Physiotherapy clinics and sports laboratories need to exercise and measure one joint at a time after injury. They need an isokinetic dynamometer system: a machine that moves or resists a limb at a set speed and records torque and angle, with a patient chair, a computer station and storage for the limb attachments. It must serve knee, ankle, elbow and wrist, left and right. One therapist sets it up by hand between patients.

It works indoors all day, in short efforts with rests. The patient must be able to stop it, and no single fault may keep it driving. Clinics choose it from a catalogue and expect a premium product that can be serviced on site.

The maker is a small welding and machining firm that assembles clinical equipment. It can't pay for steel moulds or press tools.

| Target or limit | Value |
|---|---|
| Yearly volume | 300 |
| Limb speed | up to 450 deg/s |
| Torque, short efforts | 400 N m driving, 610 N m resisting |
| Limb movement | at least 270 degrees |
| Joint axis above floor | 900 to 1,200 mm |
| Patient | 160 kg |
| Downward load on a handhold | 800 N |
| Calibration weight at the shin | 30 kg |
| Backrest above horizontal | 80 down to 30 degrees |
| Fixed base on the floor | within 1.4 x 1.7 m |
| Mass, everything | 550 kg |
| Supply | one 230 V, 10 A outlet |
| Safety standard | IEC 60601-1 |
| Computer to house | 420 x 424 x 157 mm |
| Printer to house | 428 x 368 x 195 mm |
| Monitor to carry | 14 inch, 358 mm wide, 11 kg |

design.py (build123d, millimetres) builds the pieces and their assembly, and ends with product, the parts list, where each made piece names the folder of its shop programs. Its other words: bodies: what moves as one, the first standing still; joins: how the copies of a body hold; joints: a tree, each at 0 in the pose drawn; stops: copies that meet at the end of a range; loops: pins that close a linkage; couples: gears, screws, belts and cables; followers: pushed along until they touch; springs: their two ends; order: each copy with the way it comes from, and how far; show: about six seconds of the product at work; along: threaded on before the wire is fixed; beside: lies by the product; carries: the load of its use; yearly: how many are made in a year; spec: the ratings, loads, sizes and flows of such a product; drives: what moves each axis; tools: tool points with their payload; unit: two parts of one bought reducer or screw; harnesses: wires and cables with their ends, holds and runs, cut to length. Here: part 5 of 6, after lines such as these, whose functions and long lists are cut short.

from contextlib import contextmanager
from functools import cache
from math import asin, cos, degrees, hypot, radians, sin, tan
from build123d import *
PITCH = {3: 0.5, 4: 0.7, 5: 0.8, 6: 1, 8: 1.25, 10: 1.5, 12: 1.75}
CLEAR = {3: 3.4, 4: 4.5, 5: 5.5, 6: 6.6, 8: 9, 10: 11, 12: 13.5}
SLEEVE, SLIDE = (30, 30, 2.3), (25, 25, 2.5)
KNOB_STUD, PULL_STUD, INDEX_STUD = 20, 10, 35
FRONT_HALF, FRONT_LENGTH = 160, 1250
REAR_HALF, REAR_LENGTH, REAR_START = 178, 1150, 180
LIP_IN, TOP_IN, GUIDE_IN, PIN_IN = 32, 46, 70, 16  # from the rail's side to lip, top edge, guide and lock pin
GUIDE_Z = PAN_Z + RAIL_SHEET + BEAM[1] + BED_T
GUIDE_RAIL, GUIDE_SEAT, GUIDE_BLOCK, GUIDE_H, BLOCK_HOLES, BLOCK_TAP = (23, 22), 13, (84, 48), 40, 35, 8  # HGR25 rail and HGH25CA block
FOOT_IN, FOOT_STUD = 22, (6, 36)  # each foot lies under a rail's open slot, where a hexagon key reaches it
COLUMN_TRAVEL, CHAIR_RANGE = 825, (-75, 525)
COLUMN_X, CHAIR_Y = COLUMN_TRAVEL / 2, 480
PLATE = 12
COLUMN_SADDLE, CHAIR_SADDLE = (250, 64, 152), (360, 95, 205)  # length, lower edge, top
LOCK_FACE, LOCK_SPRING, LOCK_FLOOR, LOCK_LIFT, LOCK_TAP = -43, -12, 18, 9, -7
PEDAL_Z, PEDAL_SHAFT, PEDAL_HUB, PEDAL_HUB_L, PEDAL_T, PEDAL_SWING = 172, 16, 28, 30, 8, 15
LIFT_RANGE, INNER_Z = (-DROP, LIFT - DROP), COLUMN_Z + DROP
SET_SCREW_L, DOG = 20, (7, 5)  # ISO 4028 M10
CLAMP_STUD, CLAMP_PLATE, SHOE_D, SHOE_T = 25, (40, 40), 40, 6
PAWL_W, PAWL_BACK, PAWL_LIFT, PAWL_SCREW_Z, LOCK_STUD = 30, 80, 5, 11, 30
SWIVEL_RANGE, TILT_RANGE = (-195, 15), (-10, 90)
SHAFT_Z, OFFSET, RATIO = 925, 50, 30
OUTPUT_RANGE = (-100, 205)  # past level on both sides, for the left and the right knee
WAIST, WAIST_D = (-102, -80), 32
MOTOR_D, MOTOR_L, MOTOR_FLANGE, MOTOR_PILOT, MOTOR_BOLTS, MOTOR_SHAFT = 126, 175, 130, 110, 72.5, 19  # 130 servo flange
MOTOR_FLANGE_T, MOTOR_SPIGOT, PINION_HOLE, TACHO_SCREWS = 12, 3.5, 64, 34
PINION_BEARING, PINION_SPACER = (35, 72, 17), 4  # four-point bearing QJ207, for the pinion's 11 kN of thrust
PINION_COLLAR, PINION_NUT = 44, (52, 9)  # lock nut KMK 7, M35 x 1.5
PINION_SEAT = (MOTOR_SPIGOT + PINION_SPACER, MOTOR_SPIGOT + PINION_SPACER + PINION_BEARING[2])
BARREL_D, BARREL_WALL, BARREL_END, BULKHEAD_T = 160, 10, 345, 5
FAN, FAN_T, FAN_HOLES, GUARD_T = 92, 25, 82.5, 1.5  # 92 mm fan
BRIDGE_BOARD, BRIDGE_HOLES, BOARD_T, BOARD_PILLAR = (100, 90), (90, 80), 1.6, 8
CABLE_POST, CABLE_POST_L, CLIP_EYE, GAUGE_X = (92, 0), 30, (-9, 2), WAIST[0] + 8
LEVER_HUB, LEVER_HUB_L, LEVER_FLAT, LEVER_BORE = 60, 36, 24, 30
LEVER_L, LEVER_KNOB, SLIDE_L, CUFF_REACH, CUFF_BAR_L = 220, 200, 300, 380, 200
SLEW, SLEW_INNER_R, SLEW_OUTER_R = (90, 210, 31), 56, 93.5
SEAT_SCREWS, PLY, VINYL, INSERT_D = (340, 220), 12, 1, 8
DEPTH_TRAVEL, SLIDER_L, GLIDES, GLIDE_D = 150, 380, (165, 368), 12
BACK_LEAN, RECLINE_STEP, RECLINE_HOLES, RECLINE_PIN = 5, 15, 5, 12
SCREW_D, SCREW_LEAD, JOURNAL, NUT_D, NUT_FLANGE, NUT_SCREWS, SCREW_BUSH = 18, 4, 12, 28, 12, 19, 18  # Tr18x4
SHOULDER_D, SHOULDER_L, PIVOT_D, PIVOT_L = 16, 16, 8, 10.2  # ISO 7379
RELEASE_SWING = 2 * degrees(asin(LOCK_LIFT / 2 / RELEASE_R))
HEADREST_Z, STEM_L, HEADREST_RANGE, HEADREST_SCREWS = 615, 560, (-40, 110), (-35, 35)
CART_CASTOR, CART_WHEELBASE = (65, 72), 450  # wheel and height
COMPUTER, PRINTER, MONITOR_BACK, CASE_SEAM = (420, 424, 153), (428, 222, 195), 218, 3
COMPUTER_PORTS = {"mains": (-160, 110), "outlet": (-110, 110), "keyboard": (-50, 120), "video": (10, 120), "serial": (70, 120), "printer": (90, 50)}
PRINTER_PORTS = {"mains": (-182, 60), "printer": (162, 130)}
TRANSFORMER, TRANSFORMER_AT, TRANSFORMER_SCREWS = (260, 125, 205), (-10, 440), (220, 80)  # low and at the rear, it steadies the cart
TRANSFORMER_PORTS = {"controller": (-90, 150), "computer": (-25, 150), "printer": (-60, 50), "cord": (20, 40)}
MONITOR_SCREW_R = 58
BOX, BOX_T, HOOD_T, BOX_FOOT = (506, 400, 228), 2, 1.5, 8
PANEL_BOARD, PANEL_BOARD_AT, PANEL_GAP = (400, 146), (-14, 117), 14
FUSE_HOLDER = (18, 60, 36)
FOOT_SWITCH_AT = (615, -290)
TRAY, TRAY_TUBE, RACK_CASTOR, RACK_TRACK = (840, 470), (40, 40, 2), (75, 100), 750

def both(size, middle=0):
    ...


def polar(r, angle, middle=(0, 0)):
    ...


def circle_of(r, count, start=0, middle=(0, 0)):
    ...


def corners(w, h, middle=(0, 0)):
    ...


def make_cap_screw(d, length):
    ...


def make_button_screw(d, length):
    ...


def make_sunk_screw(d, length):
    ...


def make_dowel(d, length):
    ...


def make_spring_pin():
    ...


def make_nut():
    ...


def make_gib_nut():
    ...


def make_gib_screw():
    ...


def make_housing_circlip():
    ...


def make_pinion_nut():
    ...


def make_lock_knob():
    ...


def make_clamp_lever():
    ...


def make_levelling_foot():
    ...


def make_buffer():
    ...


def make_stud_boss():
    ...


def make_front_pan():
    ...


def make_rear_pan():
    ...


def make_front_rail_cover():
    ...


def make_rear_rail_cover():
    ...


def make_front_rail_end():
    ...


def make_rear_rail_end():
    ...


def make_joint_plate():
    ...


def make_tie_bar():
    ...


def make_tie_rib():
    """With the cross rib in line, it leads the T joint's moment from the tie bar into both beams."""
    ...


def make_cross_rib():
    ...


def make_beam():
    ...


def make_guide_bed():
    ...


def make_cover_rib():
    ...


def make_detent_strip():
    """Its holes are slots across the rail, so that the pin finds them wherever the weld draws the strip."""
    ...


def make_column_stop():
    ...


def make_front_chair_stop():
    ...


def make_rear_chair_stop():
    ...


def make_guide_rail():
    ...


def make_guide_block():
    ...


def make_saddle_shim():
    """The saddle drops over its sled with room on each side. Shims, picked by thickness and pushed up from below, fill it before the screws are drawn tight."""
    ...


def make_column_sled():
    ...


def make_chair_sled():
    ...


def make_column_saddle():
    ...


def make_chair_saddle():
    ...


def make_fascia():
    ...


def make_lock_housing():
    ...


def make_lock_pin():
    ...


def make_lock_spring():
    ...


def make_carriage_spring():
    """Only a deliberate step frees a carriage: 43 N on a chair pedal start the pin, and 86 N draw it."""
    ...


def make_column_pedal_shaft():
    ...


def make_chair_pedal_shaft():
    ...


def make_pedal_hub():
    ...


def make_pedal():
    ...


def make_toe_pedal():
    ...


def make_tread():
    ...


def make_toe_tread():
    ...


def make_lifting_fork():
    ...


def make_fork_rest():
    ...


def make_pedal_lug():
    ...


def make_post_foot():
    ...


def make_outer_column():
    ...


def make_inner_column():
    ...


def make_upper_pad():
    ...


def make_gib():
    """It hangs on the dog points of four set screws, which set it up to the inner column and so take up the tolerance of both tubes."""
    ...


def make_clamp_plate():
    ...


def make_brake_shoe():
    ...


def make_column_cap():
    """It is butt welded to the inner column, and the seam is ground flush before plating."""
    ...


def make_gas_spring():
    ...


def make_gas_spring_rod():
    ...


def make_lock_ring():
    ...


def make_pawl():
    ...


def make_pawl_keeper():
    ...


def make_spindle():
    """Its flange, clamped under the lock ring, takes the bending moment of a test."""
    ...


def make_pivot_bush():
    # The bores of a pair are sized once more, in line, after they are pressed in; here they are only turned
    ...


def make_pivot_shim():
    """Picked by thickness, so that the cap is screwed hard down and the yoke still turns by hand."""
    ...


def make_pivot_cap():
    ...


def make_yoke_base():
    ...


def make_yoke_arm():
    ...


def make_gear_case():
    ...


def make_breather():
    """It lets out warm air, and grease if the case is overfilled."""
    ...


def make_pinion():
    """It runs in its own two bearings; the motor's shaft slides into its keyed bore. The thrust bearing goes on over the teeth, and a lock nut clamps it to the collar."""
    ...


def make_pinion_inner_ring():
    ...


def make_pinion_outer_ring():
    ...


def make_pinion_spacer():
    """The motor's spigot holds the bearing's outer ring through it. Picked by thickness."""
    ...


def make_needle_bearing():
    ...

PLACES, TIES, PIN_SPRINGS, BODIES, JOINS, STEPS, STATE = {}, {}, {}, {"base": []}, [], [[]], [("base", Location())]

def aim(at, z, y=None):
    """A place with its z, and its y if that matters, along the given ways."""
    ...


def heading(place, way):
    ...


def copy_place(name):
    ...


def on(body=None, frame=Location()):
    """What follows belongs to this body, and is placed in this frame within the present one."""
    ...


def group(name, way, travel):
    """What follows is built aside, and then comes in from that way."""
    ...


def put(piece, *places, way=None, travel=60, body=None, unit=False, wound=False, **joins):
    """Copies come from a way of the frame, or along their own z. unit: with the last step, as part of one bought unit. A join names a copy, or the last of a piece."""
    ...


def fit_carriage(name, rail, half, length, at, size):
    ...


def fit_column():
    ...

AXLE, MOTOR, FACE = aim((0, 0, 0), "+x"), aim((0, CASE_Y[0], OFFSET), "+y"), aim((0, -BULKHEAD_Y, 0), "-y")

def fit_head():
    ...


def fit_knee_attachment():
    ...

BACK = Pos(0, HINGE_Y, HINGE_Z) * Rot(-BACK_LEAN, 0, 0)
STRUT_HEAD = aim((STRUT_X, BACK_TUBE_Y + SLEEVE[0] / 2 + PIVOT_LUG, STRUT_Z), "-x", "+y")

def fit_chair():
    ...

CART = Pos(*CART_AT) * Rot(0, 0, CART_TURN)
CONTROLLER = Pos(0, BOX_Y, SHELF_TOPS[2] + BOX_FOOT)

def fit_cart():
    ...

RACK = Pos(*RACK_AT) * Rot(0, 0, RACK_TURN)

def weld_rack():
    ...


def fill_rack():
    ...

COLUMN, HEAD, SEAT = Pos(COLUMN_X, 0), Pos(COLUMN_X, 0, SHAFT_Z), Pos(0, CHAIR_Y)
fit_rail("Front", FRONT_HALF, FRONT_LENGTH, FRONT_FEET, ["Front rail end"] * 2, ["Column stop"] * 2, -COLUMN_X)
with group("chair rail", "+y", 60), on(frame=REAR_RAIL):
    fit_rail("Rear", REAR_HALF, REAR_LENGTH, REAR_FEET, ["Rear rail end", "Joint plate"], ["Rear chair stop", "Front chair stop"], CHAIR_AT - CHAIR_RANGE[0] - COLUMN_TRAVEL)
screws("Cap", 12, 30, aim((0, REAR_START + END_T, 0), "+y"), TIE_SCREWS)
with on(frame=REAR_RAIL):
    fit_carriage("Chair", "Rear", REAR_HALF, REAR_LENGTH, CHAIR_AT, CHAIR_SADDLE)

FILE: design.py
fit_carriage("Column", "Front", FRONT_HALF, FRONT_LENGTH, COLUMN_X, COLUMN_SADDLE)
with on("column carriage", COLUMN):
    fit_column()
with on("head", HEAD):
    fit_head()
with on("output", HEAD):
    fit_knee_attachment()
with on(frame=SEAT):
    fit_chair()
with on(frame=CART):
    fit_cart()
with on(frame=RACK):
    with group("rack", "+x", 200):
        weld_rack()
    fill_rack()
put("Foot switch", Pos(*FOOT_SWITCH_AT))


# ---------------------------------------------------------------- materials, finishes and what is bought

STEEL, STRONG, SHEET, ALLOY, ALUMINIUM = "mild steel S235", "structural steel S355", "steel DC01", "alloy steel 42CrMo4", "aluminium 6061-T6"
PALE, GREY, BLACK = "#e4e6ea paint", "#b4b4c6 paint", "black paint"


def made(material, finish, names):
    return {name: {"folder": name.lower().replace(" ", "_"), "material": material, "finish": finish} for name in names.split(", ")}


def bought(what, material, finish, grams, *threads):
    return {"bought": what, "material": material, "finish": finish, "grams": grams, "threads": [thread for some in threads for thread in some]}


def thread(male, d, span, spots=((0, 0),), pitch=None):
    return [{"male": male, "d": d, "pitch": pitch or PITCH[d], "from": [x, y, span[0]], "to": [x, y, span[1]]} for x, y in spots]


def connector(kind, what, size, grams):
    return {f"{kind} socket": bought(f"{what} panel socket", "zinc", "nickel", grams, thread(True, size, (0, -14), pitch=1), thread(True, size + 1, (3, 16), pitch=1)),
            f"{kind} socket nut": bought(f"lock nut M{size}x1", "brass", "nickel", size / 4, thread(False, size, (0, 4), pitch=1)),
            f"{kind} plug": bought(f"{what} angled cable plug, keyed", "PA6", "black plastic", 2 * grams, thread(False, size + 1, (4, 16), pitch=1))}


GUIDE = "profile rail guide HGR25 x 1100 with ball blocks HGH25CA, 36 kN static in every direction"
GEAR_SET = f"hypoid reducer gear set {RATIO}:1, offset {OFFSET}, lapped"
SERVO_MOTOR = "brushed permanent-magnet DC servo motor 160 V 1500 W, 6.5 N m at 11 A, 26 N m peak, 2250 rpm"
ANGLE_SENSOR = "conductive-plastic potentiometer 5 k, 340 degrees, servo mount size 15, shaft 6"
GAS_SPRING, TURNTABLE = "gas spring 550 N, 780 N closed, stroke 380, M8 ends", "four-point slewing bearing 90 x 210 x 31, preloaded"
BACK_SPRING = "gas spring 8/18, 350 N, stroke 100, 305 between eyes, damped both ways"
ROLLER_BEARING, LEAD_SCREW = "tapered roller bearing 32009", "lead screw Tr18x4 with machined ends and flanged nut"
FOUR_POINT, MONITOR_SET = "four-point contact ball bearing QJ207, 35 x 72 x 17", "14 inch VGA colour monitor on a screw-down swivel foot"

PIECES = {
    **made(STEEL, PALE, "Front pan, Rear pan, Front rail cover, Rear rail cover, Front rail end, Rear rail end, Joint plate, Tie bar, Tie rib, Cross rib, Beam, Guide bed, Cover rib"),
    **made(STEEL, PALE, "Column stop, Front chair stop, Rear chair stop, Stud boss"),
    **made(STEEL, PALE, "Column saddle, Chair saddle, Fascia, Pedal lug, Post foot, Chair post, Post step, Seat apron, Seat side, Seat rear bar"),
    **made(STEEL, PALE, "Socket, Seat spacer, Strap anchor, Shelf arm, Shelf tie, Lower upright, Upper upright, Mast, Mast arm, Tray pad"),
    **made(STEEL, PALE, "Tray rail, Tray end, Lower leg, Upper leg, Socket pad, Peg, Rest pin, Rack post, Footplate post"),
    **made(STRONG, PALE, "Detent strip, Seat deck, Outer column, Clamp plate, Post plate, Keyboard bracket"),
    **made(SHEET, PALE, "Post shroud, Shelf, Monitor tray, Keyboard tray, Tray floor, Leg cap, Front panel, Rear panel, Panel rib"),
    **made(STRONG, "zinc steel", "Column sled, Chair sled, Column pedal shaft, Chair pedal shaft, Pedal, Toe pedal, Lifting fork, Stop block"),
    **made(STEEL, "zinc steel", "Pedal hub, Fork rest, Screw collar, Button bracket, Release lever, Pull bar"),
    **made(SHEET, "zinc steel", "Pawl keeper"),
    **made("stainless steel 304", "steel", "Cap shim, Pivot shim, Saddle shim, Pinion spacer"),
    **made(STEEL, "chrome", "Column cap, Knob boss, Grip bar, Tee bar, Support plate, Lifting bow"),
    **made(STRONG, "chrome", "Inner column, Lever hub, Lever tube, Wrist tube, Elbow tube, Slide tube, Cuff bar, Handle stub, Tee stem, Support stem"),
    **made(STRONG, "chrome", "Cuff plate, Lever bar, Grab handle, Left grab handle, Stem eye, Support lug"),
    **made(STRONG, BLACK, "Slider tube, Slider bar, Hinge plate, Recline sector, Hinge boss, Back beam, Back rib, Spine, Headrest stem, Brace, Brace arm"),
    **made(STRONG, BLACK, "Holster, Footplate, Foot socket, Nut plate"),
    **made(STEEL, BLACK, "Back tie, Pivot lug, Wrist loop, Hand collar, Heel cup, Round plate"),
    **made(SHEET, BLACK, "Fan guard"),
    **made(SHEET, GREY, "Controller chassis, Controller hood"),
    **made(STEEL, GREY, "Hood bar, Hood lug"),
    **made(ALLOY, "blackened steel", "Lock housing, Lock pin, Lock ring, Pawl, Spindle, Pivot cap, Output shaft"),  # tempered to 30 HRC as sold
    **made("phosphor bronze", "bronze", "Pivot bush, Gib, Screw bush"),
    **made("acetal (POM)", "black plastic", "Upper pad, Glide"),
    **made(ALUMINIUM, PALE, "Yoke base, Yoke arm, Bulkhead, Barrel, End ring"),
    **made(ALUMINIUM, "aluminium", "Case lid, Nose cap, Tail cap, Trunnion hub, Dial"),
    **made("aluminium A356", "aluminium", "Gear case"),
    **made("ABS V0", "#e4e8ec plastic", "Front cover, Upper rear cover, Lower rear cover"),
    **made("rubber NBR", "black rubber", "Tread, Toe tread, Footplate mat"),
    **made("TPU", "#b5651d rubber", "Stop pad"),  # 95 Shore A
    **made("rubber NBR", "#454a63 rubber", "Tray mat"),
    **made("plywood", BLACK, "Seat board, Back board, Headrest board, Support board"),
    **made("foam", "#15161c plastic", "Seat foam, Lumbar foam, Shoulder foam, Left bolster foam, Right bolster foam, Headrest foam, Support foam"),
    **made("foam", "black rubber", "Leg cuff, Arm cuff, Round pad"),
    **made("fabric", "#12151f plastic", "Seat cover, Lumbar cover, Shoulder cover, Left bolster cover, Right bolster cover, Headrest cover, Support cover"),  # vinyl cloth
    **made("fabric", "#12151f plastic", "Seat backing, Back backing, Back boxing, Headrest backing, Support backing"),
    **made("fabric", "black fabric", "Shoulder strap, Lap belt, Thigh strap, Leg cuff strap, Arm cuff strap, Foot strap, Support strap"),
    **made("FR4", "green plastic", "Bridge board, Servo board, Panel board"),
    **{name: {"bought": {"Cap": "ISO4762 ", "Sunk": "ISO10642 ", "Dowel": "ISO2338 "}[name.split()[0]] + name.split()[-1]} for name in PLACES if name.startswith(("Cap screw", "Sunk screw", "Dowel"))},
    **{name: {"bought": "ISO7380 " + name.split()[-1], "finish": "zinc steel"} for name in PLACES if name.startswith("Button screw")},
    "Dowel 12x50": bought("hardened dowel pin ISO 8734 12 x 50", "hardened steel", "steel", 44),
    "Dowel 16x32": bought("hardened dowel pin ISO 8734 16 x 32", "hardened steel", "steel", 50),
    "Nut": {"bought": "ISO4032 M8"},
    "Gib nut": {"bought": "ISO4035 M10"},
    "Pull bar screw": {"bought": "ISO4017 M6x40"},
    "Pull bar nut": {"bought": "ISO4032 M6"},
    "Gib screw": bought("dog-point set screw ISO 4028 M10 x 20", "steel", "blackened steel", 9, thread(True, 10, (DOG[1], SET_SCREW_L))),
    "Grease nipple": bought("grease nipple DIN 71412 A M6", "steel", "zinc steel", 3, thread(True, 6, (0, -5.5))),
    "Bond nut": {"bought": "ISO4032 M4"},
    "Bond stud": {"bought": "STUD M4x12"},
    "Clinch nut M3": {"bought": "CLINCH M3"},
    "Clinch nut M4": {"bought": "CLINCH M4"},
    "Thrust washer": {"bought": "ISO7089 M12"},
    "Housing circlip": {**bought("circlip DIN 471 20 x 1.2", "spring steel", "blackened steel", 1.3), "flexible": True},
    "Pinion nut": bought("bearing lock nut KMK 7, M35x1.5, with locking insert", "steel", "steel", 70, thread(False, PINION_BEARING[0], (0, PINION_NUT[1]), pitch=1.5)),
    "Rubber foot": bought(f"screw-on rubber foot 20 x {BOX_FOOT} with steel sleeve, bore {CLEAR[4]}", "rubber", "black rubber", 4),
    "Panel standoff": {"bought": f"STANDOFF M3x{PANEL_GAP}"},
    "Floor standoff": {"bought": f"STANDOFF M3x{BOX_T + BOARD_PILLAR}"},
    **made("spring steel", "steel", "Lock spring, Carriage spring"),
    "Spring pin": bought("spring pin ISO 8752 5 x 28", "spring steel", "blackened steel", 3),
    "Belt plate": bought("cranked anchor plate for 50 mm webbing, hole 8.4", "steel", "blackened steel", 50),
    "Crown key": bought("parallel key DIN 6885 A 14 x 9 x 56", "steel", "steel", 52),
    "Pinion key": bought("parallel key DIN 6885 A 6 x 6 x 25", "steel", "steel", 7),
    "Shoulder screw": bought("shoulder screw ISO 7379 16 x 16, M12", "steel", "blackened steel", 78, thread(True, 12, (-SHOULDER_L, -SHOULDER_L - 18))),
    "Pivot screw": bought("shoulder screw ISO 7379 8 x 10, M6", "steel", "blackened steel", 12, thread(True, 6, (-PIVOT_L, -PIVOT_L - 11))),
    "Bulkhead pillar": bought("hexagon spacer M5 x 45, male and female", "steel", "zinc steel", 30, thread(True, 5, (0, -10)), thread(False, 5, (45, 35))),
    "Cable post": bought("hexagon spacer M5 x 30, male and female", "steel", "zinc steel", 20, thread(True, 5, (0, -10)), thread(False, 5, (30, 20))),
    "Cable clip": bought("P-clip for a 2 mm lead, M5", "PA6", "white plastic", 1),
    "Board pillar": bought("hexagon spacer M3 x 8, male and female", "brass", "nickel", 2, thread(True, 3, (0, -6)), thread(False, 3, (8, 2))),
    "Wood insert": bought("pronged T-nut M6 x 12, flange 19", "steel", "zinc steel", 5, thread(False, 6, (1, PLY))),
    "Star knob": bought("star knob 52 with steel stud M8 x 20", "steel", "black plastic", 45, thread(True, 8, (0, -KNOB_STUD))),
    "Lock knob": bought("star knob 40 with steel stud M8 x 30", "steel", "black plastic", 35, thread(True, 8, (0, -LOCK_STUD))),
    "Shaft knob": bought("flanged star knob 56 with steel stud M10 x 20", "steel", "black plastic", 80, thread(True, 10, (0, -KNOB_STUD))),
    "Pull knob": bought("mushroom knob 28 with steel stud M6 x 10", "steel", "black plastic", 18, thread(True, 6, (0, -PULL_STUD))),
    "Index handle": bought("lever handle with steel stud M6 x 35", "steel", "black plastic", 26, thread(True, 6, (0, -INDEX_STUD))),
    "Clamp lever": bought("clamping lever 90 with stud M12 x 25", "steel", "black plastic", 180, thread(True, 12, (0, -CLAMP_STUD))),
    "Brake shoe": bought("round brake pad 40 x 6, friction lining on a steel back", "steel", "blackened steel", 45),
    "Crank": bought("crank 70 with revolving handle, bore 12", "PA6-GF30", "black plastic", 95),
    "Hand grip": bought("handle grip, bore 14", "rubber", "black rubber", 50),
    "Grab grip": bought("handle grip, bore 19", "rubber", "black rubber", 40),
    "Loop grip": bought("tubular foam grip 30 x 80, bore 14", "foam", "black rubber", 10),
    "Levelling foot": bought("levelling foot 40 with rubber pad, stud M12 with hexagon socket and locking patch", "steel", "black rubber", 75, thread(True, 12, FOOT_STUD)),
    "Buffer": bought("rubber buffer 20 x 15 with steel stud M6", "rubber", "black rubber", 12, thread(True, 6, (0, -10))),
    "Mast plug": bought("ribbed tube end plug 40 x 40", "LDPE", "grey plastic", 9),
    "Tie mount": bought("adhesive cable tie mount 19 x 19", "PA6", "white plastic", 1),
    "Tongue": bought("adjustable belt tongue with locking bar, for 50 mm webbing", "steel", "blackened steel", 25),
    "Buckle": bought("belt buckle with anchor lug", "steel", "black plastic", 110),
    "Cart castor": bought("twin-wheel swivel castor 65 with brake, stem M12", "steel", "black plastic", 150, thread(True, 12, (CART_CASTOR[1], CART_CASTOR[1] + 11.4))),
    "Cart wheel": bought("twin-wheel swivel castor 65 with brake, stem M12", "PA6", "black plastic", 120),
    "Rack castor": bought("twin-wheel swivel castor 75 with brake, stem M12", "steel", "black plastic", 190, thread(True, 12, (RACK_CASTOR[1], RACK_CASTOR[1] + 11.4))),
    "Rack wheel": bought("twin-wheel swivel castor 75 with brake, stem M12", "PA6", "black plastic", 160),
    "Guide rail": bought(GUIDE, "hardened steel", "steel", 3530),
    "Guide block": bought(GUIDE, "hardened steel", "steel", 510, thread(False, 6, (GUIDE_H, GUIDE_H - BLOCK_TAP), corners(BLOCK_HOLES, BLOCK_HOLES))),
    "Gas spring": bought(GAS_SPRING, "steel", "black paint", 700, thread(True, 8, (0, 10))),
    "Gas spring rod": bought(GAS_SPRING, "steel", "chrome", 620, thread(True, 8, (0, -PLATE - 9))),
    "Back spring": bought(BACK_SPRING, "steel", "black paint", 130),
    "Back spring rod": bought(BACK_SPRING, "steel", "chrome", 70),
    "Turntable outer ring": bought(TURNTABLE, "hardened steel", "steel", 3400),
    "Turntable inner ring": bought(TURNTABLE, "hardened steel", "steel", 2450, thread(False, 8, (SLEW[2], 3), circle_of(SLEW_INNER_R, 6))),
    "Lead screw": bought(LEAD_SCREW, "steel", "steel", 330),
    "Lead nut": bought(LEAD_SCREW, "bronze", "bronze", 140),
    "Bearing cone": bought(ROLLER_BEARING, "bearing steel", "steel", 220),
    "Bearing cup": bought(ROLLER_BEARING, "bearing steel", "steel", 120),
    "Shaft seal": bought("radial shaft seal 45 x 68 x 8, NBR", "rubber NBR", "black rubber", 25),
    "Tail seal": bought("radial shaft seal 25 x 37 x 7, NBR", "rubber NBR", "black rubber", 7),
    "Motor seal": bought("radial shaft seal 19 x 35 x 7, FKM", "rubber FKM", "black rubber", 8),
    "Breather": bought("gearbox breather M8, opens at 0.05 bar", "brass", "brass", 9, thread(True, 8, (0, -8))),
    "Crown wheel": bought(GEAR_SET, "hardened steel", "steel", 3750),
    "Pinion": bought(GEAR_SET, "hardened steel", "steel", 870, thread(True, PINION_BEARING[0], (34, PINION_SEAT[1] - 1), pitch=1.5)),
    "Pinion inner ring": bought(FOUR_POINT, "bearing steel", "steel", 150),
    "Pinion outer ring": bought(FOUR_POINT, "bearing steel", "steel", 200),
    "Needle bearing": bought("closed drawn-cup needle bearing BK1512, 15 x 21 x 12", "bearing steel", "steel", 13),
    "Motor": bought(SERVO_MOTOR, "steel", "black paint", 10500, thread(False, 4, (-MOTOR_L, 10 - MOTOR_L), circle_of(TACHO_SCREWS, 2))),
    "Armature": bought(SERVO_MOTOR, "steel", "steel", 4500),
    "Tachometer": bought("hollow-shaft DC tachometer, 7 V at 1000 rpm", "steel", "aluminium", 350),
    "Angle sensor": bought(ANGLE_SENSOR, "aluminium", "blue plastic", 45),
    "Angle sensor shaft": bought(ANGLE_SENSOR, "stainless steel", "steel", 4),
    "Sensor cleat": bought("servo-mount cleat, M3", "stainless steel", "steel", 1.5),
    "Coupling hub": bought("Oldham coupling hub 16, plain bore 6", "aluminium", "aluminium", 2.5),
    "Coupling disc": bought("Oldham coupling disc 16, without backlash", "acetal (POM)", "black plastic", 1),
    "Strain gauge": bought("half-bridge torque strain gauge 2 x 350 ohm at 45 degrees, potted, with leads and solder terminals", "epoxy", "orange plastic", 1),
    "Fan": bought("axial fan 92 x 25, 24 V 3 W, with M4 inserts", "PBT-GF30", "black plastic", 100, thread(False, 4, (0, -FAN_T), corners(FAN_HOLES, FAN_HOLES))),
    "Stop button": bought("latching mushroom stop button 16 mm, two positive-opening normally closed contacts, 24 V 3 A", "PA6", "#a01822 plastic", 30, thread(True, 16, (0, -8), pitch=0.75)),
    "Stop button nut": bought("lock nut M16x0.75", "brass", "nickel", 4, thread(False, 16, (0, 4), pitch=0.75)),
    "Hand stop": bought("hand-held stop switch, two normally closed contacts, 24 V 3 A, with lead", "ABS", "black plastic", 90),
    "Foot switch": bought("foot switch, normally open, 24 V 3 A, with lead", "steel", "#23252f paint", 1100),
    **connector("Motor", "3-pole power 28 A 630 V", 20, 60),
    **connector("Sensor", "10-pole signal", 16, 35),
    **connector("Signal", "4-pole signal", 12, 15),
    "Earth stud": bought("equipotential earth stud DIN 42801, M6", "brass", "nickel", 20, thread(True, 6, (0, -18))),
    "Earth stud nut": bought("serrated nut M6", "brass", "nickel", 2, thread(False, 6, (0, 4))),
    "Potentiometer": bought("rotary potentiometer 10 k, board mounted, knurled shaft 6", "steel", "steel", 7),
    "Large knob": bought("control knob 35, bore 6", "ABS", "white plastic", 12),
    "Small knob": bought("control knob 28, bore 6", "ABS", "white plastic", 8),
    "Dark key": bought("board-mounted push button, cap 16", "ABS", "#30303c plastic", 4),
    "Pale key": bought("board-mounted push button, cap 12", "ABS", "white plastic", 3),
    "Lamp": bought("green LED 5 mm, 2 mA, on a spacer", "PC", "#2f6b3c plastic", 0.5),
    "Transformer": bought("enclosed medical isolation transformer 2000 VA, 230 V to 115 V 14 A and 230 V 1.7 A, with fixed mains cord, two-pole 10 A breaker switch, "
                          "inrush limiter, thermal fuse and fused IEC outlets", "steel", "black paint", 17500, thread(False, 6, (0, 12), corners(*TRANSFORMER_SCREWS))),
    "Fuse holder": bought("touch-proof fuse holder 10 x 38 with time-lag fuse 15 A", "PA6", "grey plastic", 55),
    "Amplifier": bought("PWM servo amplifier for brushed motors, 115 V AC in, 25 A, 50 A peak, with shunt regulator", "aluminium", "black paint", 2500),
    "Power supply": bought("medical power supply 115 V to 24 V 35 W", "aluminium", "aluminium", 250),
    "Contactor": bought("DC contactor 32 A 200 V, two changeover poles and a mirror contact, coil 24 V", "PA6", "grey plastic", 520),
    "Braking resistor": bought("aluminium-housed braking resistor 4.7 ohm 100 W", "aluminium", "gold", 120),
    "Mains inlet": bought("mains inlet IEC C20 with filter and two-pole 16 A breaker switch", "PA6", "black plastic", 150),
    "Monitor": bought(MONITOR_SET, "ABS", "#bdb5c4 plastic", 9500, thread(False, 5, (0, 10), circle_of(MONITOR_SCREW_R, 3, 60))),
    "Screen": bought(MONITOR_SET, "glass", "#3f5fc0 plastic", 1500),
    "Computer": bought("desktop computer", "steel", "#cbc5d8 plastic", 10000),
    "Printer": bought("inkjet printer", "ABS", "#c0bcd6 plastic", 5300),
    "Keyboard": bought("computer keyboard", "ABS", "#d3dce8 plastic", 1200),
}


# ---------------------------------------------------------------- wiring
# 230 V, 9 A: the one mains cord, to the isolation transformer on the bottom shelf, with its 10 A breaker.
# 115 V isolated, 14 A: transformer, controller cord, inlet, to the 24 V supply and through a 15 A fuse to the servo amplifier.
# 230 V isolated, 1.7 A: the transformer's two small outlets with their 2 A fuse, to computer, monitor and printer.
# 160 V, 11 A (28 A for seconds, the amplifier's set limit): amplifier, contactor, motor cable, motor. The open contactor lays the motor on the braking resistor.
# 24 V, 1.45 A: supply, 1 A fuse on the servo board, to the controller's fan, and by the sensor cable to the bridge board and the motor's fan.
#   Stop button and hand stop each break two channels: A, from 24 V, drops the contactor; B, to ground, takes the amplifier's enable away.
#   Each holds a relay of its own, which only the start key pulls in again, and only while the contactor's mirror contact shows it open.
# 5 V, 0.5 A: a regulator on the servo board feeds it and the panel board; one on the bridge board feeds strain gauges and angle sensor.
# Torque and angle go by the sensor cable to the servo board's converter, with the head's own zero and ground on cores that carry no current.
# The tachometer goes to the amplifier, and to the processor, which checks the angle against it. The foot switch has an input there; the serial link is isolated.

WORLD, BOX_FRAME = Location(), CART * CONTROLLER
HEAD_OPEN, BOX_OPEN = TIES["button"], TIES["inner_serial"]  # the last steps before the covers


def point(frame, at):
    return [round(v, 2) for v in (frame * Pos(*at)).position]


def led(frame, *spots):
    return [point(frame, at) for at in spots]


def end(copy, by, at, out, row=None, **words):
    """An end on a copy, in that piece's coordinates."""
    place = copy_place(copy)
    return {"on": copy, "by": by, "at": point(place, at), "out": heading(place, out), **({"row": heading(place, row)} if row else {}), **words}


def header(board, number):
    return {"board": f"{board} board-1", "ref": f"J{number}"}


def cups(socket, count, r):
    """The solder cups behind a panel socket."""
    return end(socket, "solder", (0, 0, -14), "-z", pins={str(k): point(copy_place(socket), (*at, -14)) for k, at in enumerate(circle_of(r, count), 1)})


def plug(kind, number, by):
    return {**end(f"{kind} plug-{number}", by, (0, -55, 32), "-y"), "on": f"{kind} socket-{number}", "drawn": f"{kind} plug-{number}", "keyed": "each has its own keyway"}


def earth(number, wall, out):
    return end(f"Earth stud-{number}", "ring M6", (0, 0, -wall - 4), out, "-z")


def port(unit, name, by):
    spots, size = (COMPUTER_PORTS, COMPUTER) if unit == "Computer" else (PRINTER_PORTS, PRINTER)
    return end(f"{unit}-1", by, (spots[name][0], size[1] + 2, spots[name][1]), "+y", "+x")


def outlet(name, by):
    x, z = TRANSFORMER_PORTS[name]
    return end("Transformer-1", by, (x, TRANSFORMER[1] / 2 + 2, z), "+y", "+x")


def wall_end(x, y):
    # The cord goes on to a moulded earthed plug, which isn't drawn
    return {"by": "open", "at": [x, y, 5], "out": [0, -1, 0]}


def ties(d, *names):
    return {name: {"tie": TIES[name], "at": point(copy_place(TIES[name]), (0, 0, 5.2 + d / 2)), "along": heading(copy_place(TIES[name]), "+y")} for name in names}


def wires(a, b, size, nets, first=1):
    """Wires from the pins of a, from the first on, to the pins of b from 1 on. A net is its name, colour and amps."""
    return [[net, f"{a}.{k + first}", f"{b}.{k + 1}", f"{size} {colour}", amps] for k, (net, colour, amps) in enumerate(nets)]


def harness(name, after, ends, runs, *sets, holds=None):
    return {"name": name, "after": after, "ends": ends, "holds": holds or {}, "runs": runs, "wires": [wire for some in sets for wire in some]}


def cable(name, kind, d, a, b, via, nets=(), amps=0.1, hold=None, pins=None):
    """One cable between two ends; without nets it is ready-made."""
    cores = [[net, str(k), str(pins[k - 1] if pins else k), colour, load] for k, (net, colour, load) in enumerate(nets, 1)]
    return {"name": name, "ends": {"a": a, "b": b}, "holds": ties(d, hold) if hold else {}, "runs": [["a", *via, "b"]],
            "cables": [{"kind": kind, "d": d, "from": "a", "to": "b", **({"cores": cores} if cores else {"amps": amps})}]}


MOTOR_NETS, PE = [("MOTOR_P", "red", 11), ("MOTOR_N", "black", 11)], [("PE", "green-yellow", 0)]
TACH_NETS, FAN_NETS = [("TACH_P", "violet", 0.01), ("TACH_N", "grey", 0.01)], [("+24V", "red", 0.13), ("GND", "black", 0.13)]
STOP_NETS, LINK_NETS = [("STOP_B", "blue", 0.01), ("STOP_A", "orange", 0.16)], [("LINK_B", "white", 0.01), ("LINK_A", "brown", 0.16)]
# In this order, a short between a stop channel and the pin beside it blows the fuse
SENSOR_NETS = [("+24V", "red", 0.32), *STOP_NETS, ("GND", "black", 0.17), *TACH_NETS,
               ("SENSE", "brown", 0.01), ("TORQUE", "yellow", 0.01), ("ZERO", "white", 0.01), ("ANGLE", "green", 0.01)]
SERIAL_NETS, PEDAL_NETS = [("TXD", "yellow", 0.01), ("RXD", "green", 0.01), ("PC_GND", "black", 0.01)], [("PEDAL", "white", 0.01), ("GND", "brown", 0.01)]
HAND_STOP_NETS = LINK_NETS + STOP_NETS
GAUGE_NETS = [("+5V", "red", 0.02), ("GAUGE_P", "green", 0.01), ("GAUGE_N", "white", 0.01), ("GND", "black", 0.02)]
PANEL_NETS = [(net, colour, 0.01) for net, colour in zip("+5V GND S0 S1 S2 KNOBS KEYS MODE MIRROR GND START ENABLE".split(),
                                                         "red black brown orange yellow green blue violet grey black white pink".split())]
COMMAND_NETS = [("COMMAND", "yellow", 0.01), ("MID", "green", 0.01), ("ENABLE", "white", 0.01), ("GND", "black", 0.01), *TACH_NETS]

# The gauge's lead lies round the shaft like a clock spring, and unwinds as the shaft turns
GAUGE_SPIRAL = [(GAUGE_X, *polar(r, 45 - 45 * k)) for k, r in enumerate((22, 25, 27, 28, 30, 33, 38, 48, 68))]
GAUGE_LINK = [(GAUGE_X, *polar(WAIST_D / 2 + 1.5, angle)) for angle in (150, 180, 210)]

HARNESSES = [
    harness("Motor leads", HEAD_OPEN,
            {"socket": cups("Motor socket-1", 3, 5), "motor": end("Motor-1", "lead", (-15, -MOTOR_D / 2 - 8, -22), "-y", "+x", pitch=5), "earth": earth(1, BULKHEAD_T, (0.6, -0.8, 0))},
            [["socket", 95, "motor"], ["socket", 110, *led(HEAD, (22, -122, -122), (0, -140, -128)), "earth"]],
            wires("socket", "motor", "2.5 mm2", MOTOR_NETS), wires("socket", "earth", "2.5 mm2", PE, 3)),
    harness("Head sensor lead", HEAD_OPEN, {"board": header("Bridge", 1), "socket": cups("Sensor socket-1", len(SENSOR_NETS), 5.5)},
            [["board", 65, "sensors", 70, "socket"]], wires("board", "socket", "AWG24", SENSOR_NETS), holds=ties(5.4, "sensors")),
    harness("Gauge lead", HEAD_OPEN, {"board": header("Bridge", 2), "bridge": end("Strain gauge-1", "lead", (7, WAIST_D / 2 + 1.2, GAUGE_X), (0.98, 0.2, 0), "+z", pitch=1.2)},
            [{"via": ["bridge", 285, *led(HEAD, *GAUGE_SPIRAL), "clip", 100, "gauge", 80, "board"], "cover": "twisted"}], wires("board", "bridge", "AWG28 flex", GAUGE_NETS),
            holds={"clip": {"by": "Cable clip-1", "at": point(copy_place("Cable clip-1"), (0, *CLIP_EYE)), "along": [0, 0, 1]}, **ties(2.6, "gauge")}),
    harness("Gauge link", HEAD_OPEN, {name: end(f"Strain gauge-{k}", "solder", (7 * side, WAIST_D / 2 + 0.5, GAUGE_X), (0.94 * side, -0.34, 0), "+z", pitch=1.2)
                                      for name, k, side in (("upper", 1, -1), ("lower", 2, 1))},
            [{"via": ["upper", 39, *led(HEAD, *GAUGE_LINK), "lower"], "dressed": True}], wires("upper", "lower", "AWG32", [GAUGE_NETS[0], *GAUGE_NETS[2:]])),
    harness("Angle and stop lead", HEAD_OPEN,
            {"board": header("Bridge", 3), "pot": end("Angle sensor-1", "solder", (-18, 0, 12), "-x", "+y", pitch=3), "stop": end("Stop button-1", "solder", (7, 0, -18), "+x", "+y", pitch=2.5)},
            [["board", 130, *led(HEAD, (70, -45, -125)), "angle", 135, "button", 145, *led(HEAD, (70, -38, 128)), "stop"], ["angle", 90, "pot"]],
            wires("board", "pot", "AWG24", [("+5V", "red", 0.01), ("WIPER", "green", 0.01), ("GND", "black", 0.01)]),
            wires("board", "stop", "AWG24", [("GND", "blue", 0.01), ("+24V", "orange", 0.16), *LINK_NETS], 4), holds={**ties(4.5, "angle"), **ties(3.4, "button")}),
    harness("Barrel lead", HEAD_OPEN,
            {"board": {**header("Bridge", 4), "fitted_in_place": True}, "tacho": end("Tachometer-1", "lead", (-28, 0, 12), "-x", "+y", pitch=2),
             "fan": end("Fan-1", "lead", (43, -28, -FAN_T), "-z", "+y", pitch=2), "socket": cups("Signal socket-1", 4, 3)},
            [["board", 75, "barrel", 70, "socket"], {"via": ["barrel", 285, *led(HEAD, (64, -128, -80), (66, -132, -10), (60, -158, 20)), "fork"], "cover": "braid"}, ["fork", 70, "tacho"], ["fork", 60, "fan"]],
            wires("board", "tacho", "AWG24", TACH_NETS), wires("board", "fan", "AWG24", FAN_NETS, 3), wires("board", "socket", "AWG24", HAND_STOP_NETS, 5),
            holds={**ties(4.8, "barrel"), "fork": {"at": point(HEAD * MOTOR, (*polar(MOTOR_D / 2 + 3.5, 205), 25 - MOTOR_L)), "along": [0, 1, 0]}}),
    harness("Mains wiring", BOX_OPEN,
            {"inlet": end("Mains inlet-1", "spade 6.3", (0, 0, -45), "-z", "+y", pitch=14), "earth": earth(2, BOX_T, "-y"),
             "supply": end("Power supply-1", "ferrule", (-40, -15, 32), "+z", "+y", pitch=9), "amplifier": end("Amplifier-1", "ferrule", (-50, 10, 88), "-x", "+y", pitch=10),
             **{name: end("Fuse holder-1", "ferrule", (0, y, FUSE_HOLDER[2]), "+z") for name, y in (("line", 23), ("load", -23))}},
            [["inlet", 340, "line"], ["inlet", 390, "amplifier"], ["amplifier", 225, "load"], ["inlet", 125, "supply"],
             ["inlet", 150, *led(BOX_FRAME, (-205, 315, 120), (-228, 350, 125)), "earth"]],
            wires("inlet", "line", "2.5 mm2", [("L", "brown", 13.6)]), wires("load", "amplifier", "2.5 mm2", [("L_FUSED", "brown", 13.6)]),
            [["N", "inlet.2", "amplifier.2", "2.5 mm2 blue", 13.6]],
            wires("inlet", "supply", "2.5 mm2", [("L", "brown", 0.4), ("N", "blue", 0.4)]), wires("inlet", "earth", "2.5 mm2", PE, 3)),
    harness("Hood earth lead", BOX_OPEN, {"wall": end("Bond stud-1", "ring M4", (0, 0, BOX_T), "-x", "+z"), "hood": end("Bond stud-2", "ring M4", (0, 0, HOOD_T), "+x", "+z")},
            [["wall", 220, *led(BOX_FRAME, (70, 375, 185), (85, 335, 190), (68, 298, 212)), "hood"]], wires("wall", "hood", "2.5 mm2", PE)),
    harness("Amplifier output", BOX_OPEN, {"amplifier": end("Amplifier-1", "ferrule", (-20, 75, 100), "+z", "+y", pitch=10), "contactor": end("Contactor-1", "ferrule", (13, -27, 62), "+z", "+y", pitch=10)},
            [["amplifier", 135, "contactor"]], wires("amplifier", "contactor", "2.5 mm2", [("DRIVE_P", "red", 11), ("DRIVE_N", "black", 11)])),
    harness("Brake leads", BOX_OPEN, {"resistor": end("Braking resistor-1", "lead", (0, -22, 26), "+z", "+y", pitch=6), "contactor": end("Contactor-1", "ferrule", (-13, -27, 62), "+z", "+y", pitch=10)},
            [["resistor", 115, "contactor"]], wires("resistor", "contactor", "1.5 mm2 silicone", [("BRAKE_P", "white", 4.6), ("BRAKE_N", "white", 4.6)])),
    harness("Motor feed", BOX_OPEN, {"socket": cups("Motor socket-2", 3, 5), "contactor": end("Contactor-1", "ferrule", (0, 27, 62), "+z", "+x", pitch=10), "earth": earth(3, BOX_T, "+x")},
            [["socket", 260, *led(BOX_FRAME, (150, 310, 150)), "contactor"], ["socket", 150, *led(BOX_FRAME, (200, 345, 175), (165, 370, 195)), "earth"]],
            wires("socket", "contactor", "2.5 mm2", MOTOR_NETS), wires("socket", "earth", "2.5 mm2", PE, 3)),
    harness("24 V lead", BOX_OPEN, {"board": header("Servo", 1), "supply": end("Power supply-1", "ferrule", (40, -20, 32), "+z", "+y", pitch=9)},
            [["board", 150, "supply"]], wires("board", "supply", "AWG22", [("VIN", "red", 0.6), ("GND", "black", 0.6)])),
    harness("Controller sensor lead", BOX_OPEN, {"board": header("Servo", 2), "socket": cups("Sensor socket-2", len(SENSOR_NETS), 5.5)},
            [{"via": ["board", 150, *led(BOX_FRAME, (70, 215, 40), (105, 250, 20)), "inner_sensors", 140, "wall_sensors", 100, "socket"], "cover": "ties"}],
            wires("board", "socket", "AWG24", SENSOR_NETS), holds=ties(5.4, "inner_sensors", "wall_sensors")),
    harness("Panel lead", BOX_OPEN, {"servo": header("Servo", 3), "panel": header("Panel", 1)}, [["servo", 80, "panel"]], wires("servo", "panel", "AWG24", PANEL_NETS)),
    harness("Command lead", BOX_OPEN, {"board": header("Servo", 4), "amplifier": end("Amplifier-1", "KK 6", (-50, -55, 55), "-x", "+y")},
            [["board", 70, "amplifier"]], wires("board", "amplifier", "AWG24", COMMAND_NETS)),
    harness("Coil and fan lead", BOX_OPEN,
            {"board": header("Servo", 5), "coil": end("Contactor-1", "ferrule", (-23, 10, 45), "-x", "+y", pitch=10), "fan": end("Fan-2", "lead", (-43, -28, -FAN_T), "-z", "+y", pitch=2)},
            [["board", 110, *led(BOX_FRAME, (-2, 245, 45)), "coil"], ["board", 130, *led(BOX_FRAME, (2, 235, 35)), "inner_fan", 145, "fan"]],
            wires("board", "coil", "AWG22", [("READY", "pink", 0.15), ("COIL", "blue", 0.15), ("STOP_A", "orange", 0.01), ("MIRROR", "grey", 0.01)]),
            wires("board", "fan", "AWG24", FAN_NETS[::-1], 5), holds=ties(2.8, "inner_fan")),
    harness("Serial and pedal lead", BOX_OPEN, {"board": header("Servo", 6), "input": header("Servo", 7), "serial": cups("Signal socket-3", 3, 3), "pedal": cups("Signal socket-2", 2, 3)},
            [["board", 170, *led(BOX_FRAME, (84, 175, 36), (96, 235, 14)), "inner_serial", 140, "wall_serial", 100, "serial"], ["wall_serial", 100, "pedal"],
             ["input", 148, *led(BOX_FRAME, (78, 195, 34), (90, 238, 16)), "inner_serial"]],
            wires("board", "serial", "AWG24", SERIAL_NETS), wires("input", "pedal", "AWG24", PEDAL_NETS), holds=ties(3.8, "inner_serial", "wall_serial")),
    cable("Motor cable", "3x2.5 screened flex cable", 11, plug("Motor", 1, "M23 3"), plug("Motor", 2, "M23 3"),
          [3870, *led(WORLD, (458, -200, 560), (492, -210, 330), (430, -220, 140), (290, -232, 35), (150, -250, 6), (-110, -275, 6), (-450, -250, 6), (-650, -180, 6), (-850, 40, 6), (-1060, 150, 6), (-1150, 300, 6), (-1150, 520, 6),
                   (-1080, 760, 6), (-760, 850, 6), (-590, 760, 150)), "motor_cable", 590, *led(CART, (235, 560, 760), (225, 510, 880))], MOTOR_NETS + PE, hold="motor_cable"),
    cable("Sensor cable", "10x0.25 screened flex cable", 9, plug("Sensor", 1, "M17 10"), plug("Sensor", 2, "M17 10"),
          [3830, *led(WORLD, (430, -196, 560), (476, -200, 330), (418, -204, 145), (285, -212, 45), (140, -220, 5), (-110, -255, 5), (-450, -235, 5), (-642, -168, 5), (-842, 52, 5), (-1052, 162, 5), (-1136, 305, 5), (-1136, 520, 5),
                   (-1068, 742, 5), (-780, 825, 5), (-630, 755, 150)), "sensor_cable", 595, *led(CART, (190, 560, 760), (178, 510, 880))], SENSOR_NETS, hold="sensor_cable"),
    cable("Hand stop lead", "4x0.25 flex cable", 9, plug("Signal", 1, "M12 4"), end("Hand stop-1", "lead", (0, 0, -95), "-z"),
          [800, *led(HEAD, (69, -194, -300), (72, -194, -400), (112, -190, -438), (150, -182, -388), (142, -140, -270), (150, -60, -175))], HAND_STOP_NETS),
    cable("Foot switch lead", "2x0.25 cable", 6, end("Foot switch-1", "lead", (60, 75, 20), "+y"), plug("Signal", 2, "M12 4"),
          [3425, *led(WORLD, (790, 70, 3), (696, 290, 3), (520, 700, 3), (330, 1300, 3), (0, 1420, 3), (-300, 1300, 3), (-480, 960, 3), (-620, 790, 120)), "foot_lead", 585,
           *led(CART, (148, 550, 760), (136, 505, 880))], PEDAL_NETS, hold="foot_lead"),
    cable("Serial cable", "3x0.25 screened cable", 5, plug("Signal", 3, "M12 4"), port("Computer", "serial", "D-sub 9"), [480, *led(CART, (88, 505, 880), (75, 575, 700))], SERIAL_NETS, pins=(2, 3, 5)),
    cable("Mains cord", "3x1.5 grey cable", 8, outlet("cord", "lead"), wall_end(300, 1850),
          [2255, *led(WORLD, (-815, 800, 90), (-790, 1000, 4), (-520, 1250, 4), (-400, 1650, 4), (-100, 1560, 4), (230, 1520, 4))], amps=9),
    cable("Controller cord", "3x2.5 cable", 10, outlet("controller", "C19"), end("Mains inlet-1", "C19", (0, -14, 3), "+z", "+x"),
          [370, *led(CART, (-150, 640, 270), (-220, 560, 320)), "controller_cord", 610, *led(CART, (-200, 560, 860))], amps=14, hold="controller_cord"),
    cable("Computer cord", "3x0.75 cable", 6.5, outlet("computer", "C13"), port("Computer", "mains", "C13"), [440, *led(CART, (-60, 625, 340), (-150, 590, 530))], amps=1.4),
    cable("Printer cord", "3x0.75 cable", 6.5, outlet("printer", "C13"), port("Printer", "mains", "C13"), [350, *led(CART, (-125, 625, 160), (-180, 540, 170))], amps=0.3),
    cable("Monitor cord", "3x0.75 cable", 6.5, end("Monitor-1", "lead", (-70, MONITOR_BACK, 100), "+y"), port("Computer", "outlet", "C13"),
          [545, *led(CART, (-60, 490, 1160)), "monitor_cord", 320, *led(CART, (-112, 570, 630))], amps=0.5, hold="monitor_cord"),
    # Its 15 pins stand in the shell of a D-sub 9
    cable("Video cable", "VGA cable", 7, end("Monitor-1", "lead", (-30, MONITOR_BACK, 100), "+y"), port("Computer", "video", "D-sub 9"),
          [555, *led(CART, (-10, 500, 1170)), "video", 320, *led(CART, (-5, 570, 640))], hold="video"),
    cable("Printer cable", "parallel printer cable", 7, port("Computer", "printer", "D-sub 25"), port("Printer", "printer", "D-sub 25"), [470, *led(CART, (95, 600, 400), (135, 530, 265))]),
    cable("Keyboard lead", "keyboard cable", 4, end("Keyboard-1", "lead", (-90, 166, 8), "+y"), port("Computer", "keyboard", "push-pull"), [680, *led(CART, (-70, 250, 650), (-58, 520, 650))]),
]

# ---------------------------------------------------------------- joints


def joint(name, kind, parent, place, span=None, moves=None, **words):
    """A joint about or along the z of a place, or of the copy of that name."""
    place = copy_place(place) if isinstance(place, str) else place
    return {"name": name, "type": kind, "on": parent, "moves": moves or name, "at": list(place.position), "axis": heading(place, "+z"), **({"range": list(span)} if span else {}), **words}


def stop(name, at, *between):
    return {"joint": name, "at": at, "between": list(between)}


# Each sprung pin: its body, the body that carries it, and the plate that it drops into
LOCKS = [("chair pin", "chair carriage", "Detent strip-2"), ("column pin", "column carriage", "Detent strip-1"), ("seat pin", "chair carriage", "Seat deck-1"),
         ("left recline pin", "back slider", "Recline sector-1"), ("right recline pin", "back slider", "Recline sector-2")]
UNLOCK = 360 * PAWL_LIFT / PITCH[8]
CUFF_RANGE = (SLIDE_L + LEVER_FLAT - CUFF_REACH - SLIDE[0] / 2, 70)
CRANK_TURNS = 360 * DEPTH_TRAVEL / SCREW_LEAD
RECLINE = RECLINE_STEP * (RECLINE_HOLES - 1)
RECLINE_FREE = {"recline lever": RELEASE_SWING}
SWIVEL_FREE, TILT_FREE = ({f"{name} knob": UNLOCK, f"{name} pawl": PAWL_LIFT} for name in ("swivel", "tilt"))

JOINTS = [
    joint("column travel", "slide", "base", COLUMN * aim((0, FRONT_HALF - GUIDE_IN, GUIDE_Z + GUIDE_SEAT), "+x"), (-COLUMN_TRAVEL, 0), "column carriage",
          after={"column pedal": PEDAL_SWING}, holds_by=["Lock pin-2", "Detent strip-1"]),
    joint("head height", "slide", "column carriage", "Inner column-1", LIFT_RANGE, "inner column", after={"height clamp": 90}, holds_by=["Brake shoe-1", "Inner column-1"]),
    joint("swivel", "hinge", "inner column", "Spindle-1", SWIVEL_RANGE, "yoke", after=SWIVEL_FREE, holds_by=["Pawl-1", "Lock ring-1"]),
    # The shaft dips only for the short wrist lever; the knee lever is raised first, as it would hang against the yoke
    joint("tilt", "hinge", "yoke", "Spindle-2", TILT_RANGE, "head", after={**TILT_FREE, "output": 90}, holds_by=["Pawl-2", "Lock ring-2"]),
    # The lever has its whole swing once chair and head are set up; parked side by side, the seat's knob is in its way
    joint("output", "hinge", "head", HEAD * aim((0, 0, 0), "-x"), OUTPUT_RANGE),
    joint("rotor", "hinge", "head", "Armature-1"),
    joint("cuff slide", "slide", "output", "Lever tube-1", CUFF_RANGE, after={"cuff knob": 180}, holds_by=["Star knob-1", "Slide tube-1"], comes_out=True),
    joint("chair travel", "slide", "base", SEAT * aim((REAR_HALF - GUIDE_IN, 0, GUIDE_Z + GUIDE_SEAT), "+y"), CHAIR_RANGE, "chair carriage",
          after={"chair pedal": PEDAL_SWING}, holds_by=["Lock pin-1", "Detent strip-2"]),
    joint("seat rotation", "hinge", "chair carriage", "Turntable outer ring-1", None, "seat", after={"seat pin": LOCK_LIFT, "chair travel": CHAIR_RANGE[1]}, holds_by=["Lock pin-3", "Seat deck-1"]),
    joint("crank", "hinge", "seat", "Screw bush-1", both(CRANK_TURNS), holds_by=["Lead screw-1", "Lead nut-1"]),
    joint("back depth", "slide", "seat", "Seat side-1", both(DEPTH_TRAVEL), "back slider"),
    joint("recline", "hinge", "back slider", "Hinge boss-2", (0, RECLINE), "back", after=RECLINE_FREE, holds_by=["Lock pin-4", "Recline sector-1"]),
    joint("recline lever", "hinge", "back slider", "Release lever-1", (0, RELEASE_SWING)),
    joint("back spring", "hinge", "back", SEAT * BACK * STRUT_HEAD),
    joint("back spring rod", "slide", "back spring", "Back spring rod-1"),
    joint("headrest", "slide", "back", "Spine-1", HEADREST_RANGE, after={"headrest knob": 180}, holds_by=["Star knob-4", "Headrest stem-1"], comes_out=True),
    joint("column pedal", "hinge", "column carriage", "Column pedal shaft-1", (0, PEDAL_SWING)),
    joint("chair pedal", "hinge", "chair carriage", "Chair pedal shaft-1", (0, PEDAL_SWING)),
    *[joint(name, "slide", parent, f"Lock pin-{k}", (0, LOCK_LIFT)) for k, (name, parent, _) in enumerate(LOCKS, 1)],
    # The hand screws' ranges are the turns that free them; they have no stop, and unscrew altogether
    joint("height clamp", "screw", "column carriage", "Clamp lever-1", (0, 90), pitch=PITCH[12]),
    *[joint(f"{name} knob", "screw", "yoke", f"Lock knob-{k}", (0, UNLOCK), pitch=PITCH[8]) for k, name in enumerate(("swivel", "tilt"), 1)],
    # With its knob backed off, a pawl is cammed out by the ring's teeth
    *[joint(f"{name} pawl", "slide", "yoke", f"Lock knob-{k}", (0, PAWL_LIFT), after={f"{name} knob": UNLOCK}, holds_by="load") for k, name in enumerate(("swivel", "tilt"), 1)],
    joint("cuff knob", "screw", "output", "Star knob-1", (0, 360), pitch=PITCH[8]),
    joint("headrest knob", "screw", "back", "Star knob-4", (0, 360), pitch=PITCH[8]),
]

STOPS = [
    stop("column travel", -COLUMN_TRAVEL, "Column sled-1", "Buffer-1"), stop("column travel", 0, "Column sled-1", "Buffer-2"),
    stop("chair travel", CHAIR_RANGE[1], "Chair sled-1", "Buffer-3"), stop("chair travel", CHAIR_RANGE[0], "Chair sled-1", "Buffer-4"),
    stop("head height", LIFT_RANGE[0], "Inner column-1", "Post foot-1"), stop("head height", LIFT_RANGE[1], "Cap screw M6x10-1", "Gib-2"),
    *[stop("swivel", at, "Yoke base-1", "Dowel 8x20-1") for at in SWIVEL_RANGE],
    *[stop("tilt", at, "Dowel 8x20-2", "Yoke arm-1") for at in TILT_RANGE],
    stop("swivel pawl", 0, "Pawl-1", "Lock ring-1"), stop("swivel pawl", PAWL_LIFT, "Pawl-1", "Yoke base-1"),
    stop("tilt pawl", 0, "Pawl-2", "Lock ring-2"), stop("tilt pawl", PAWL_LIFT, "Pawl-2", "Yoke arm-1"),
    *[stop("recline", at, "Recline sector-1", "Dowel 12x50-1") for at in (0, RECLINE)],
    stop("chair pedal", 0, "Lifting fork-1", "Fork rest-1"), stop("column pedal", 0, "Lifting fork-2", "Fork rest-2"),
    stop("cuff slide", CUFF_RANGE[0], "Slide tube-1", "Lever hub-1"),
    stop("headrest", HEADREST_RANGE[0], "Headrest stem-1", "Back beam-1"),
    stop("back depth", -DEPTH_TRAVEL / 2, "Slider bar-1", "Seat side-1"), stop("back depth", DEPTH_TRAVEL / 2, "Lead nut-1", "Crank-1"),
    *[stop(name, 0, f"Lock pin-{k}", plate) for k, (name, _, plate) in enumerate(LOCKS, 1)],
    *[stop(name, LOCK_LIFT, f"Lock pin-{k}", f"Lock housing-{k}") for k, (name, _, _) in enumerate(LOCKS, 1)],
]

FREE = {**SWIVEL_FREE, **TILT_FREE, **RECLINE_FREE, "column pedal": PEDAL_SWING, "chair pedal": PEDAL_SWING, "seat pin": LOCK_LIFT, "height clamp": 90, "headrest knob": 180}
SHOW = [
    {"move": {"output": 90, **FREE}, "seconds": 0.6},
    {"move": {"chair travel": 450, "head height": 200, "recline": 30, "headrest": 60, "crank": -1800}, "seconds": 1},
    {"move": {"column travel": -450, "seat rotation": 45, "swivel": -90, "tilt": 30, "recline": 0, "output": 180}, "seconds": 1.2},
    {"move": {"column travel": -100, "seat rotation": 90, "head height": -35, "tilt": 0, "output": 0}, "seconds": 1},
    {"move": {"chair travel": -50}, "seconds": 0.7},
    {"move": dict.fromkeys(FREE, 0), "seconds": 0.3},
    *[{"move": {"output": angle}, "seconds": 0.6} for angle in (-90, 0, -90, 0)],
]

if __name__ == "__main__":
    assembly = Compound(children=[
        PLACES["Front pan"][0] * make_front_pan(),  # Front pan-1
        *[place * piece for piece in [make_stud_boss()] for place in PLACES["Stud boss"]],  # Stud boss
        *[place * piece for piece in [make_beam()] for place in PLACES["Beam"]],  # Beam
        *[place * piece for piece in [make_guide_bed()] for place in PLACES["Guide bed"]],  # Guide bed
        PLACES["Tie bar"][0] * make_tie_bar(),  # Tie bar-1
        *[place * piece for piece in [make_tie_rib()] for place in PLACES["Tie rib"]],  # Tie rib
        *[place * piece for piece in [make_cross_rib()] for place in PLACES["Cross rib"]],  # Cross rib
        *[place * piece for piece in [make_detent_strip()] for place in PLACES["Detent strip"]],  # Detent strip
        *[place * piece for piece in [make_front_rail_end()] for place in PLACES["Front rail end"]],  # Front rail end
        *[place * piece for piece in [make_column_stop()] for place in PLACES["Column stop"]],  # Column stop
        *[place * piece for piece in [make_levelling_foot()] for place in PLACES["Levelling foot"]],  # Levelling foot
        *[place * piece for piece in [make_buffer()] for place in PLACES["Buffer"]],  # Buffer
        PLACES["Rear pan"][0] * make_rear_pan(),  # Rear pan-1
        PLACES["Rear rail end"][0] * make_rear_rail_end(),  # Rear rail end-1
        PLACES["Rear chair stop"][0] * make_rear_chair_stop(),  # Rear chair stop-1
        PLACES["Joint plate"][0] * make_joint_plate(),  # Joint plate-1
        PLACES["Front chair stop"][0] * make_front_chair_stop(),  # Front chair stop-1
        *[place * piece for piece in [make_cap_screw(12, 30)] for place in PLACES["Cap screw M12x30"]],  # Cap screw M12x30
        *[place * piece for piece in [make_guide_rail()] for place in PLACES["Guide rail"]],  # Guide rail
        *[place * piece for piece in [make_guide_block()] for place in PLACES["Guide block"]],  # Guide block
        *[place * piece for piece in [make_cap_screw(6, 20)] for place in PLACES["Cap screw M6x20"]],  # Cap screw M6x20
        PLACES["Chair sled"][0] * make_chair_sled(),  # Chair sled-1
        *[place * piece for piece in [make_lock_housing()] for place in PLACES["Lock housing"]],  # Lock housing
        *[place * piece for piece in [make_carriage_spring()] for place in PLACES["Carriage spring"]],  # Carriage spring
        *[place * piece for piece in [make_lock_spring()] for place in PLACES["Lock spring"]],  # Lock spring
        *[place * piece for piece in [make_lock_pin()] for place in PLACES["Lock pin"]],  # Lock pin
        *[place * piece for piece in [make_housing_circlip()] for place in PLACES["Housing circlip"]],  # Housing circlip
        *[place * piece for piece in [make_cap_screw(6, 18)] for place in PLACES["Cap screw M6x18"]],  # Cap screw M6x18
        *[place * piece for piece in [make_fork_rest()] for place in PLACES["Fork rest"]],  # Fork rest
        PLACES["Rear rail cover"][0] * make_rear_rail_cover(),  # Rear rail cover-1
        *[place * piece for piece in [make_cover_rib()] for place in PLACES["Cover rib"]],  # Cover rib
        *[place * piece for piece in [make_button_screw(6, 12)] for place in PLACES["Button screw M6x12"]],  # Button screw M6x12
        PLACES["Chair saddle"][0] * make_chair_saddle(),  # Chair saddle-1
        *[place * piece for piece in [make_saddle_shim()] for place in PLACES["Saddle shim"]],  # Saddle shim
        *[place * piece for piece in [make_fascia()] for place in PLACES["Fascia"]],  # Fascia
        *[place * piece for piece in [make_pedal_hub()] for place in PLACES["Pedal hub"]],  # Pedal hub
        *[place * piece for piece in [make_lifting_fork()] for place in PLACES["Lifting fork"]],  # Lifting fork
        PLACES["Chair pedal shaft"][0] * make_chair_pedal_shaft(),  # Chair pedal shaft-1
        *[place * piece for piece in [make_pedal()] for place in PLACES["Pedal"]],  # Pedal
        *[place * piece for piece in [make_tread()] for place in PLACES["Tread"]],  # Tread
        *[place * piece for piece in [make_spring_pin()] for place in PLACES["Spring pin"]],  # Spring pin
        *[place * piece for piece in [make_button_screw(6, 20)] for place in PLACES["Button screw M6x20"]],  # Button screw M6x20
        *[place * piece for piece in [make_cap_screw(6, 65)] for place in PLACES["Cap screw M6x65"]],  # Cap screw M6x65
        PLACES["Column sled"][0] * make_column_sled(),  # Column sled-1
        PLACES["Front rail cover"][0] * make_front_rail_cover(),  # Front rail cover-1
        PLACES["Column saddle"][0] * make_column_saddle(),  # Column saddle-1
        *[place * piece for piece in [make_pedal_lug()] for place in PLACES["Pedal lug"]],  # Pedal lug
        PLACES["Column pedal shaft"][0] * make_column_pedal_shaft(),  # Column pedal shaft-1
        *[place * piece for piece in [make_toe_pedal()] for place in PLACES["Toe pedal"]],  # Toe pedal
        *[place * piece for piece in [make_toe_tread()] for place in PLACES["Toe tread"]],  # Toe tread
        *[place * piece for piece in [make_post_foot()] for place in PLACES["Post foot"]],  # Post foot
        PLACES["Outer column"][0] * make_outer_column(),  # Outer column-1
        PLACES["Clamp plate"][0] * make_clamp_plate(),  # Clamp plate-1
        *[place * piece for piece in [make_gib()] for place in PLACES["Gib"]],  # Gib
        *[place * piece for piece in [make_gib_screw()] for place in PLACES["Gib screw"]],  # Gib screw
        *[place * piece for piece in [make_gib_nut()] for place in PLACES["Gib nut"]],  # Gib nut
        PLACES["Brake shoe"][0] * make_brake_shoe(),  # Brake shoe-1
        *[place * piece for piece in [make_upper_pad()] for place in PLACES["Upper pad"]],  # Upper pad
        *[place * piece for piece in [make_button_screw(4, 14)] for place in PLACES["Button screw M4x14"]],  # Button screw M4x14
        PLACES["Inner column"][0] * make_inner_column(),  # Inner column-1
        PLACES["Column cap"][0] * make_column_cap(),  # Column cap-1
        *[place * piece for piece in [make_dowel(10, 30)] for place in PLACES["Dowel 10x30"]],  # Dowel 10x30
        *[place * piece for piece in [make_spindle()] for place in PLACES["Spindle"]],  # Spindle
        *[place * piece for piece in [make_lock_ring()] for place in PLACES["Lock ring"]],  # Lock ring
        *[place * piece for piece in [make_dowel(8, 20)] for place in PLACES["Dowel 8x20"]],  # Dowel 8x20
        *[place * piece for piece in [make_sunk_screw(8, 35)] for place in PLACES["Sunk screw M8x35"]],  # Sunk screw M8x35
        PLACES["Gas spring"][0] * make_gas_spring(),  # Gas spring-1
        PLACES["Gas spring rod"][0] * make_gas_spring_rod(),  # Gas spring rod-1
        PLACES["Cap screw M6x10"][0] * make_cap_screw(6, 10),  # Cap screw M6x10-1
        PLACES["Nut"][0] * make_nut(),  # Nut-1
        *[place * piece for piece in [make_clamp_lever()] for place in PLACES["Clamp lever"]],  # Clamp lever
        *[place * piece for piece in [make_button_screw(8, 20)] for place in PLACES["Button screw M8x20"]],  # Button screw M8x20
        PLACES["Yoke base"][0] * make_yoke_base(),  # Yoke base-1
        *[place * piece for piece in [make_pivot_bush()] for place in PLACES["Pivot bush"]],  # Pivot bush
        *[place * piece for piece in [make_pawl()] for place in PLACES["Pawl"]],  # Pawl
        *[place * piece for piece in [make_pawl_keeper()] for place in PLACES["Pawl keeper"]],  # Pawl keeper
        *[place * piece for piece in [make_button_screw(3, 8)] for place in PLACES["Button screw M3x8"]],  # Button screw M3x8
        *[place * piece for piece in [make_lock_knob()] for place in PLACES["Lock knob"]],  # Lock knob
        PLACES["Yoke arm"][0] * make_yoke_arm(),  # Yoke arm-1
        *[place * piece for piece in [make_cap_screw(12, 50)] for place in PLACES["Cap screw M12x50"]],  # Cap screw M12x50
        *[place * piece for piece in [make_pivot_shim()] for place in PLACES["Pivot shim"]],  # Pivot shim
        *[place * piece for piece in [make_pivot_cap()] for place in PLACES["Pivot cap"]],  # Pivot cap
        *[place * piece for piece in [make_sunk_screw(8, 25)] for place in PLACES["Sunk screw M8x25"]],  # Sunk screw M8x25
        PLACES["Gear case"][0] * make_gear_case(),  # Gear case-1
        PLACES["Breather"][0] * make_breather(),  # Breather-1
        PLACES["Needle bearing"][0] * make_needle_bearing(),  # Needle bearing-1
        PLACES["Pinion"][0] * make_pinion(),  # Pinion-1
        PLACES["Pinion inner ring"][0] * make_pinion_inner_ring(),  # Pinion inner ring-1
        PLACES["Pinion outer ring"][0] * make_pinion_outer_ring(),  # Pinion outer ring-1
        PLACES["Pinion nut"][0] * make_pinion_nut(),  # Pinion nut-1
        PLACES["Pinion spacer"][0] * make_pinion_spacer(),  # Pinion spacer-1
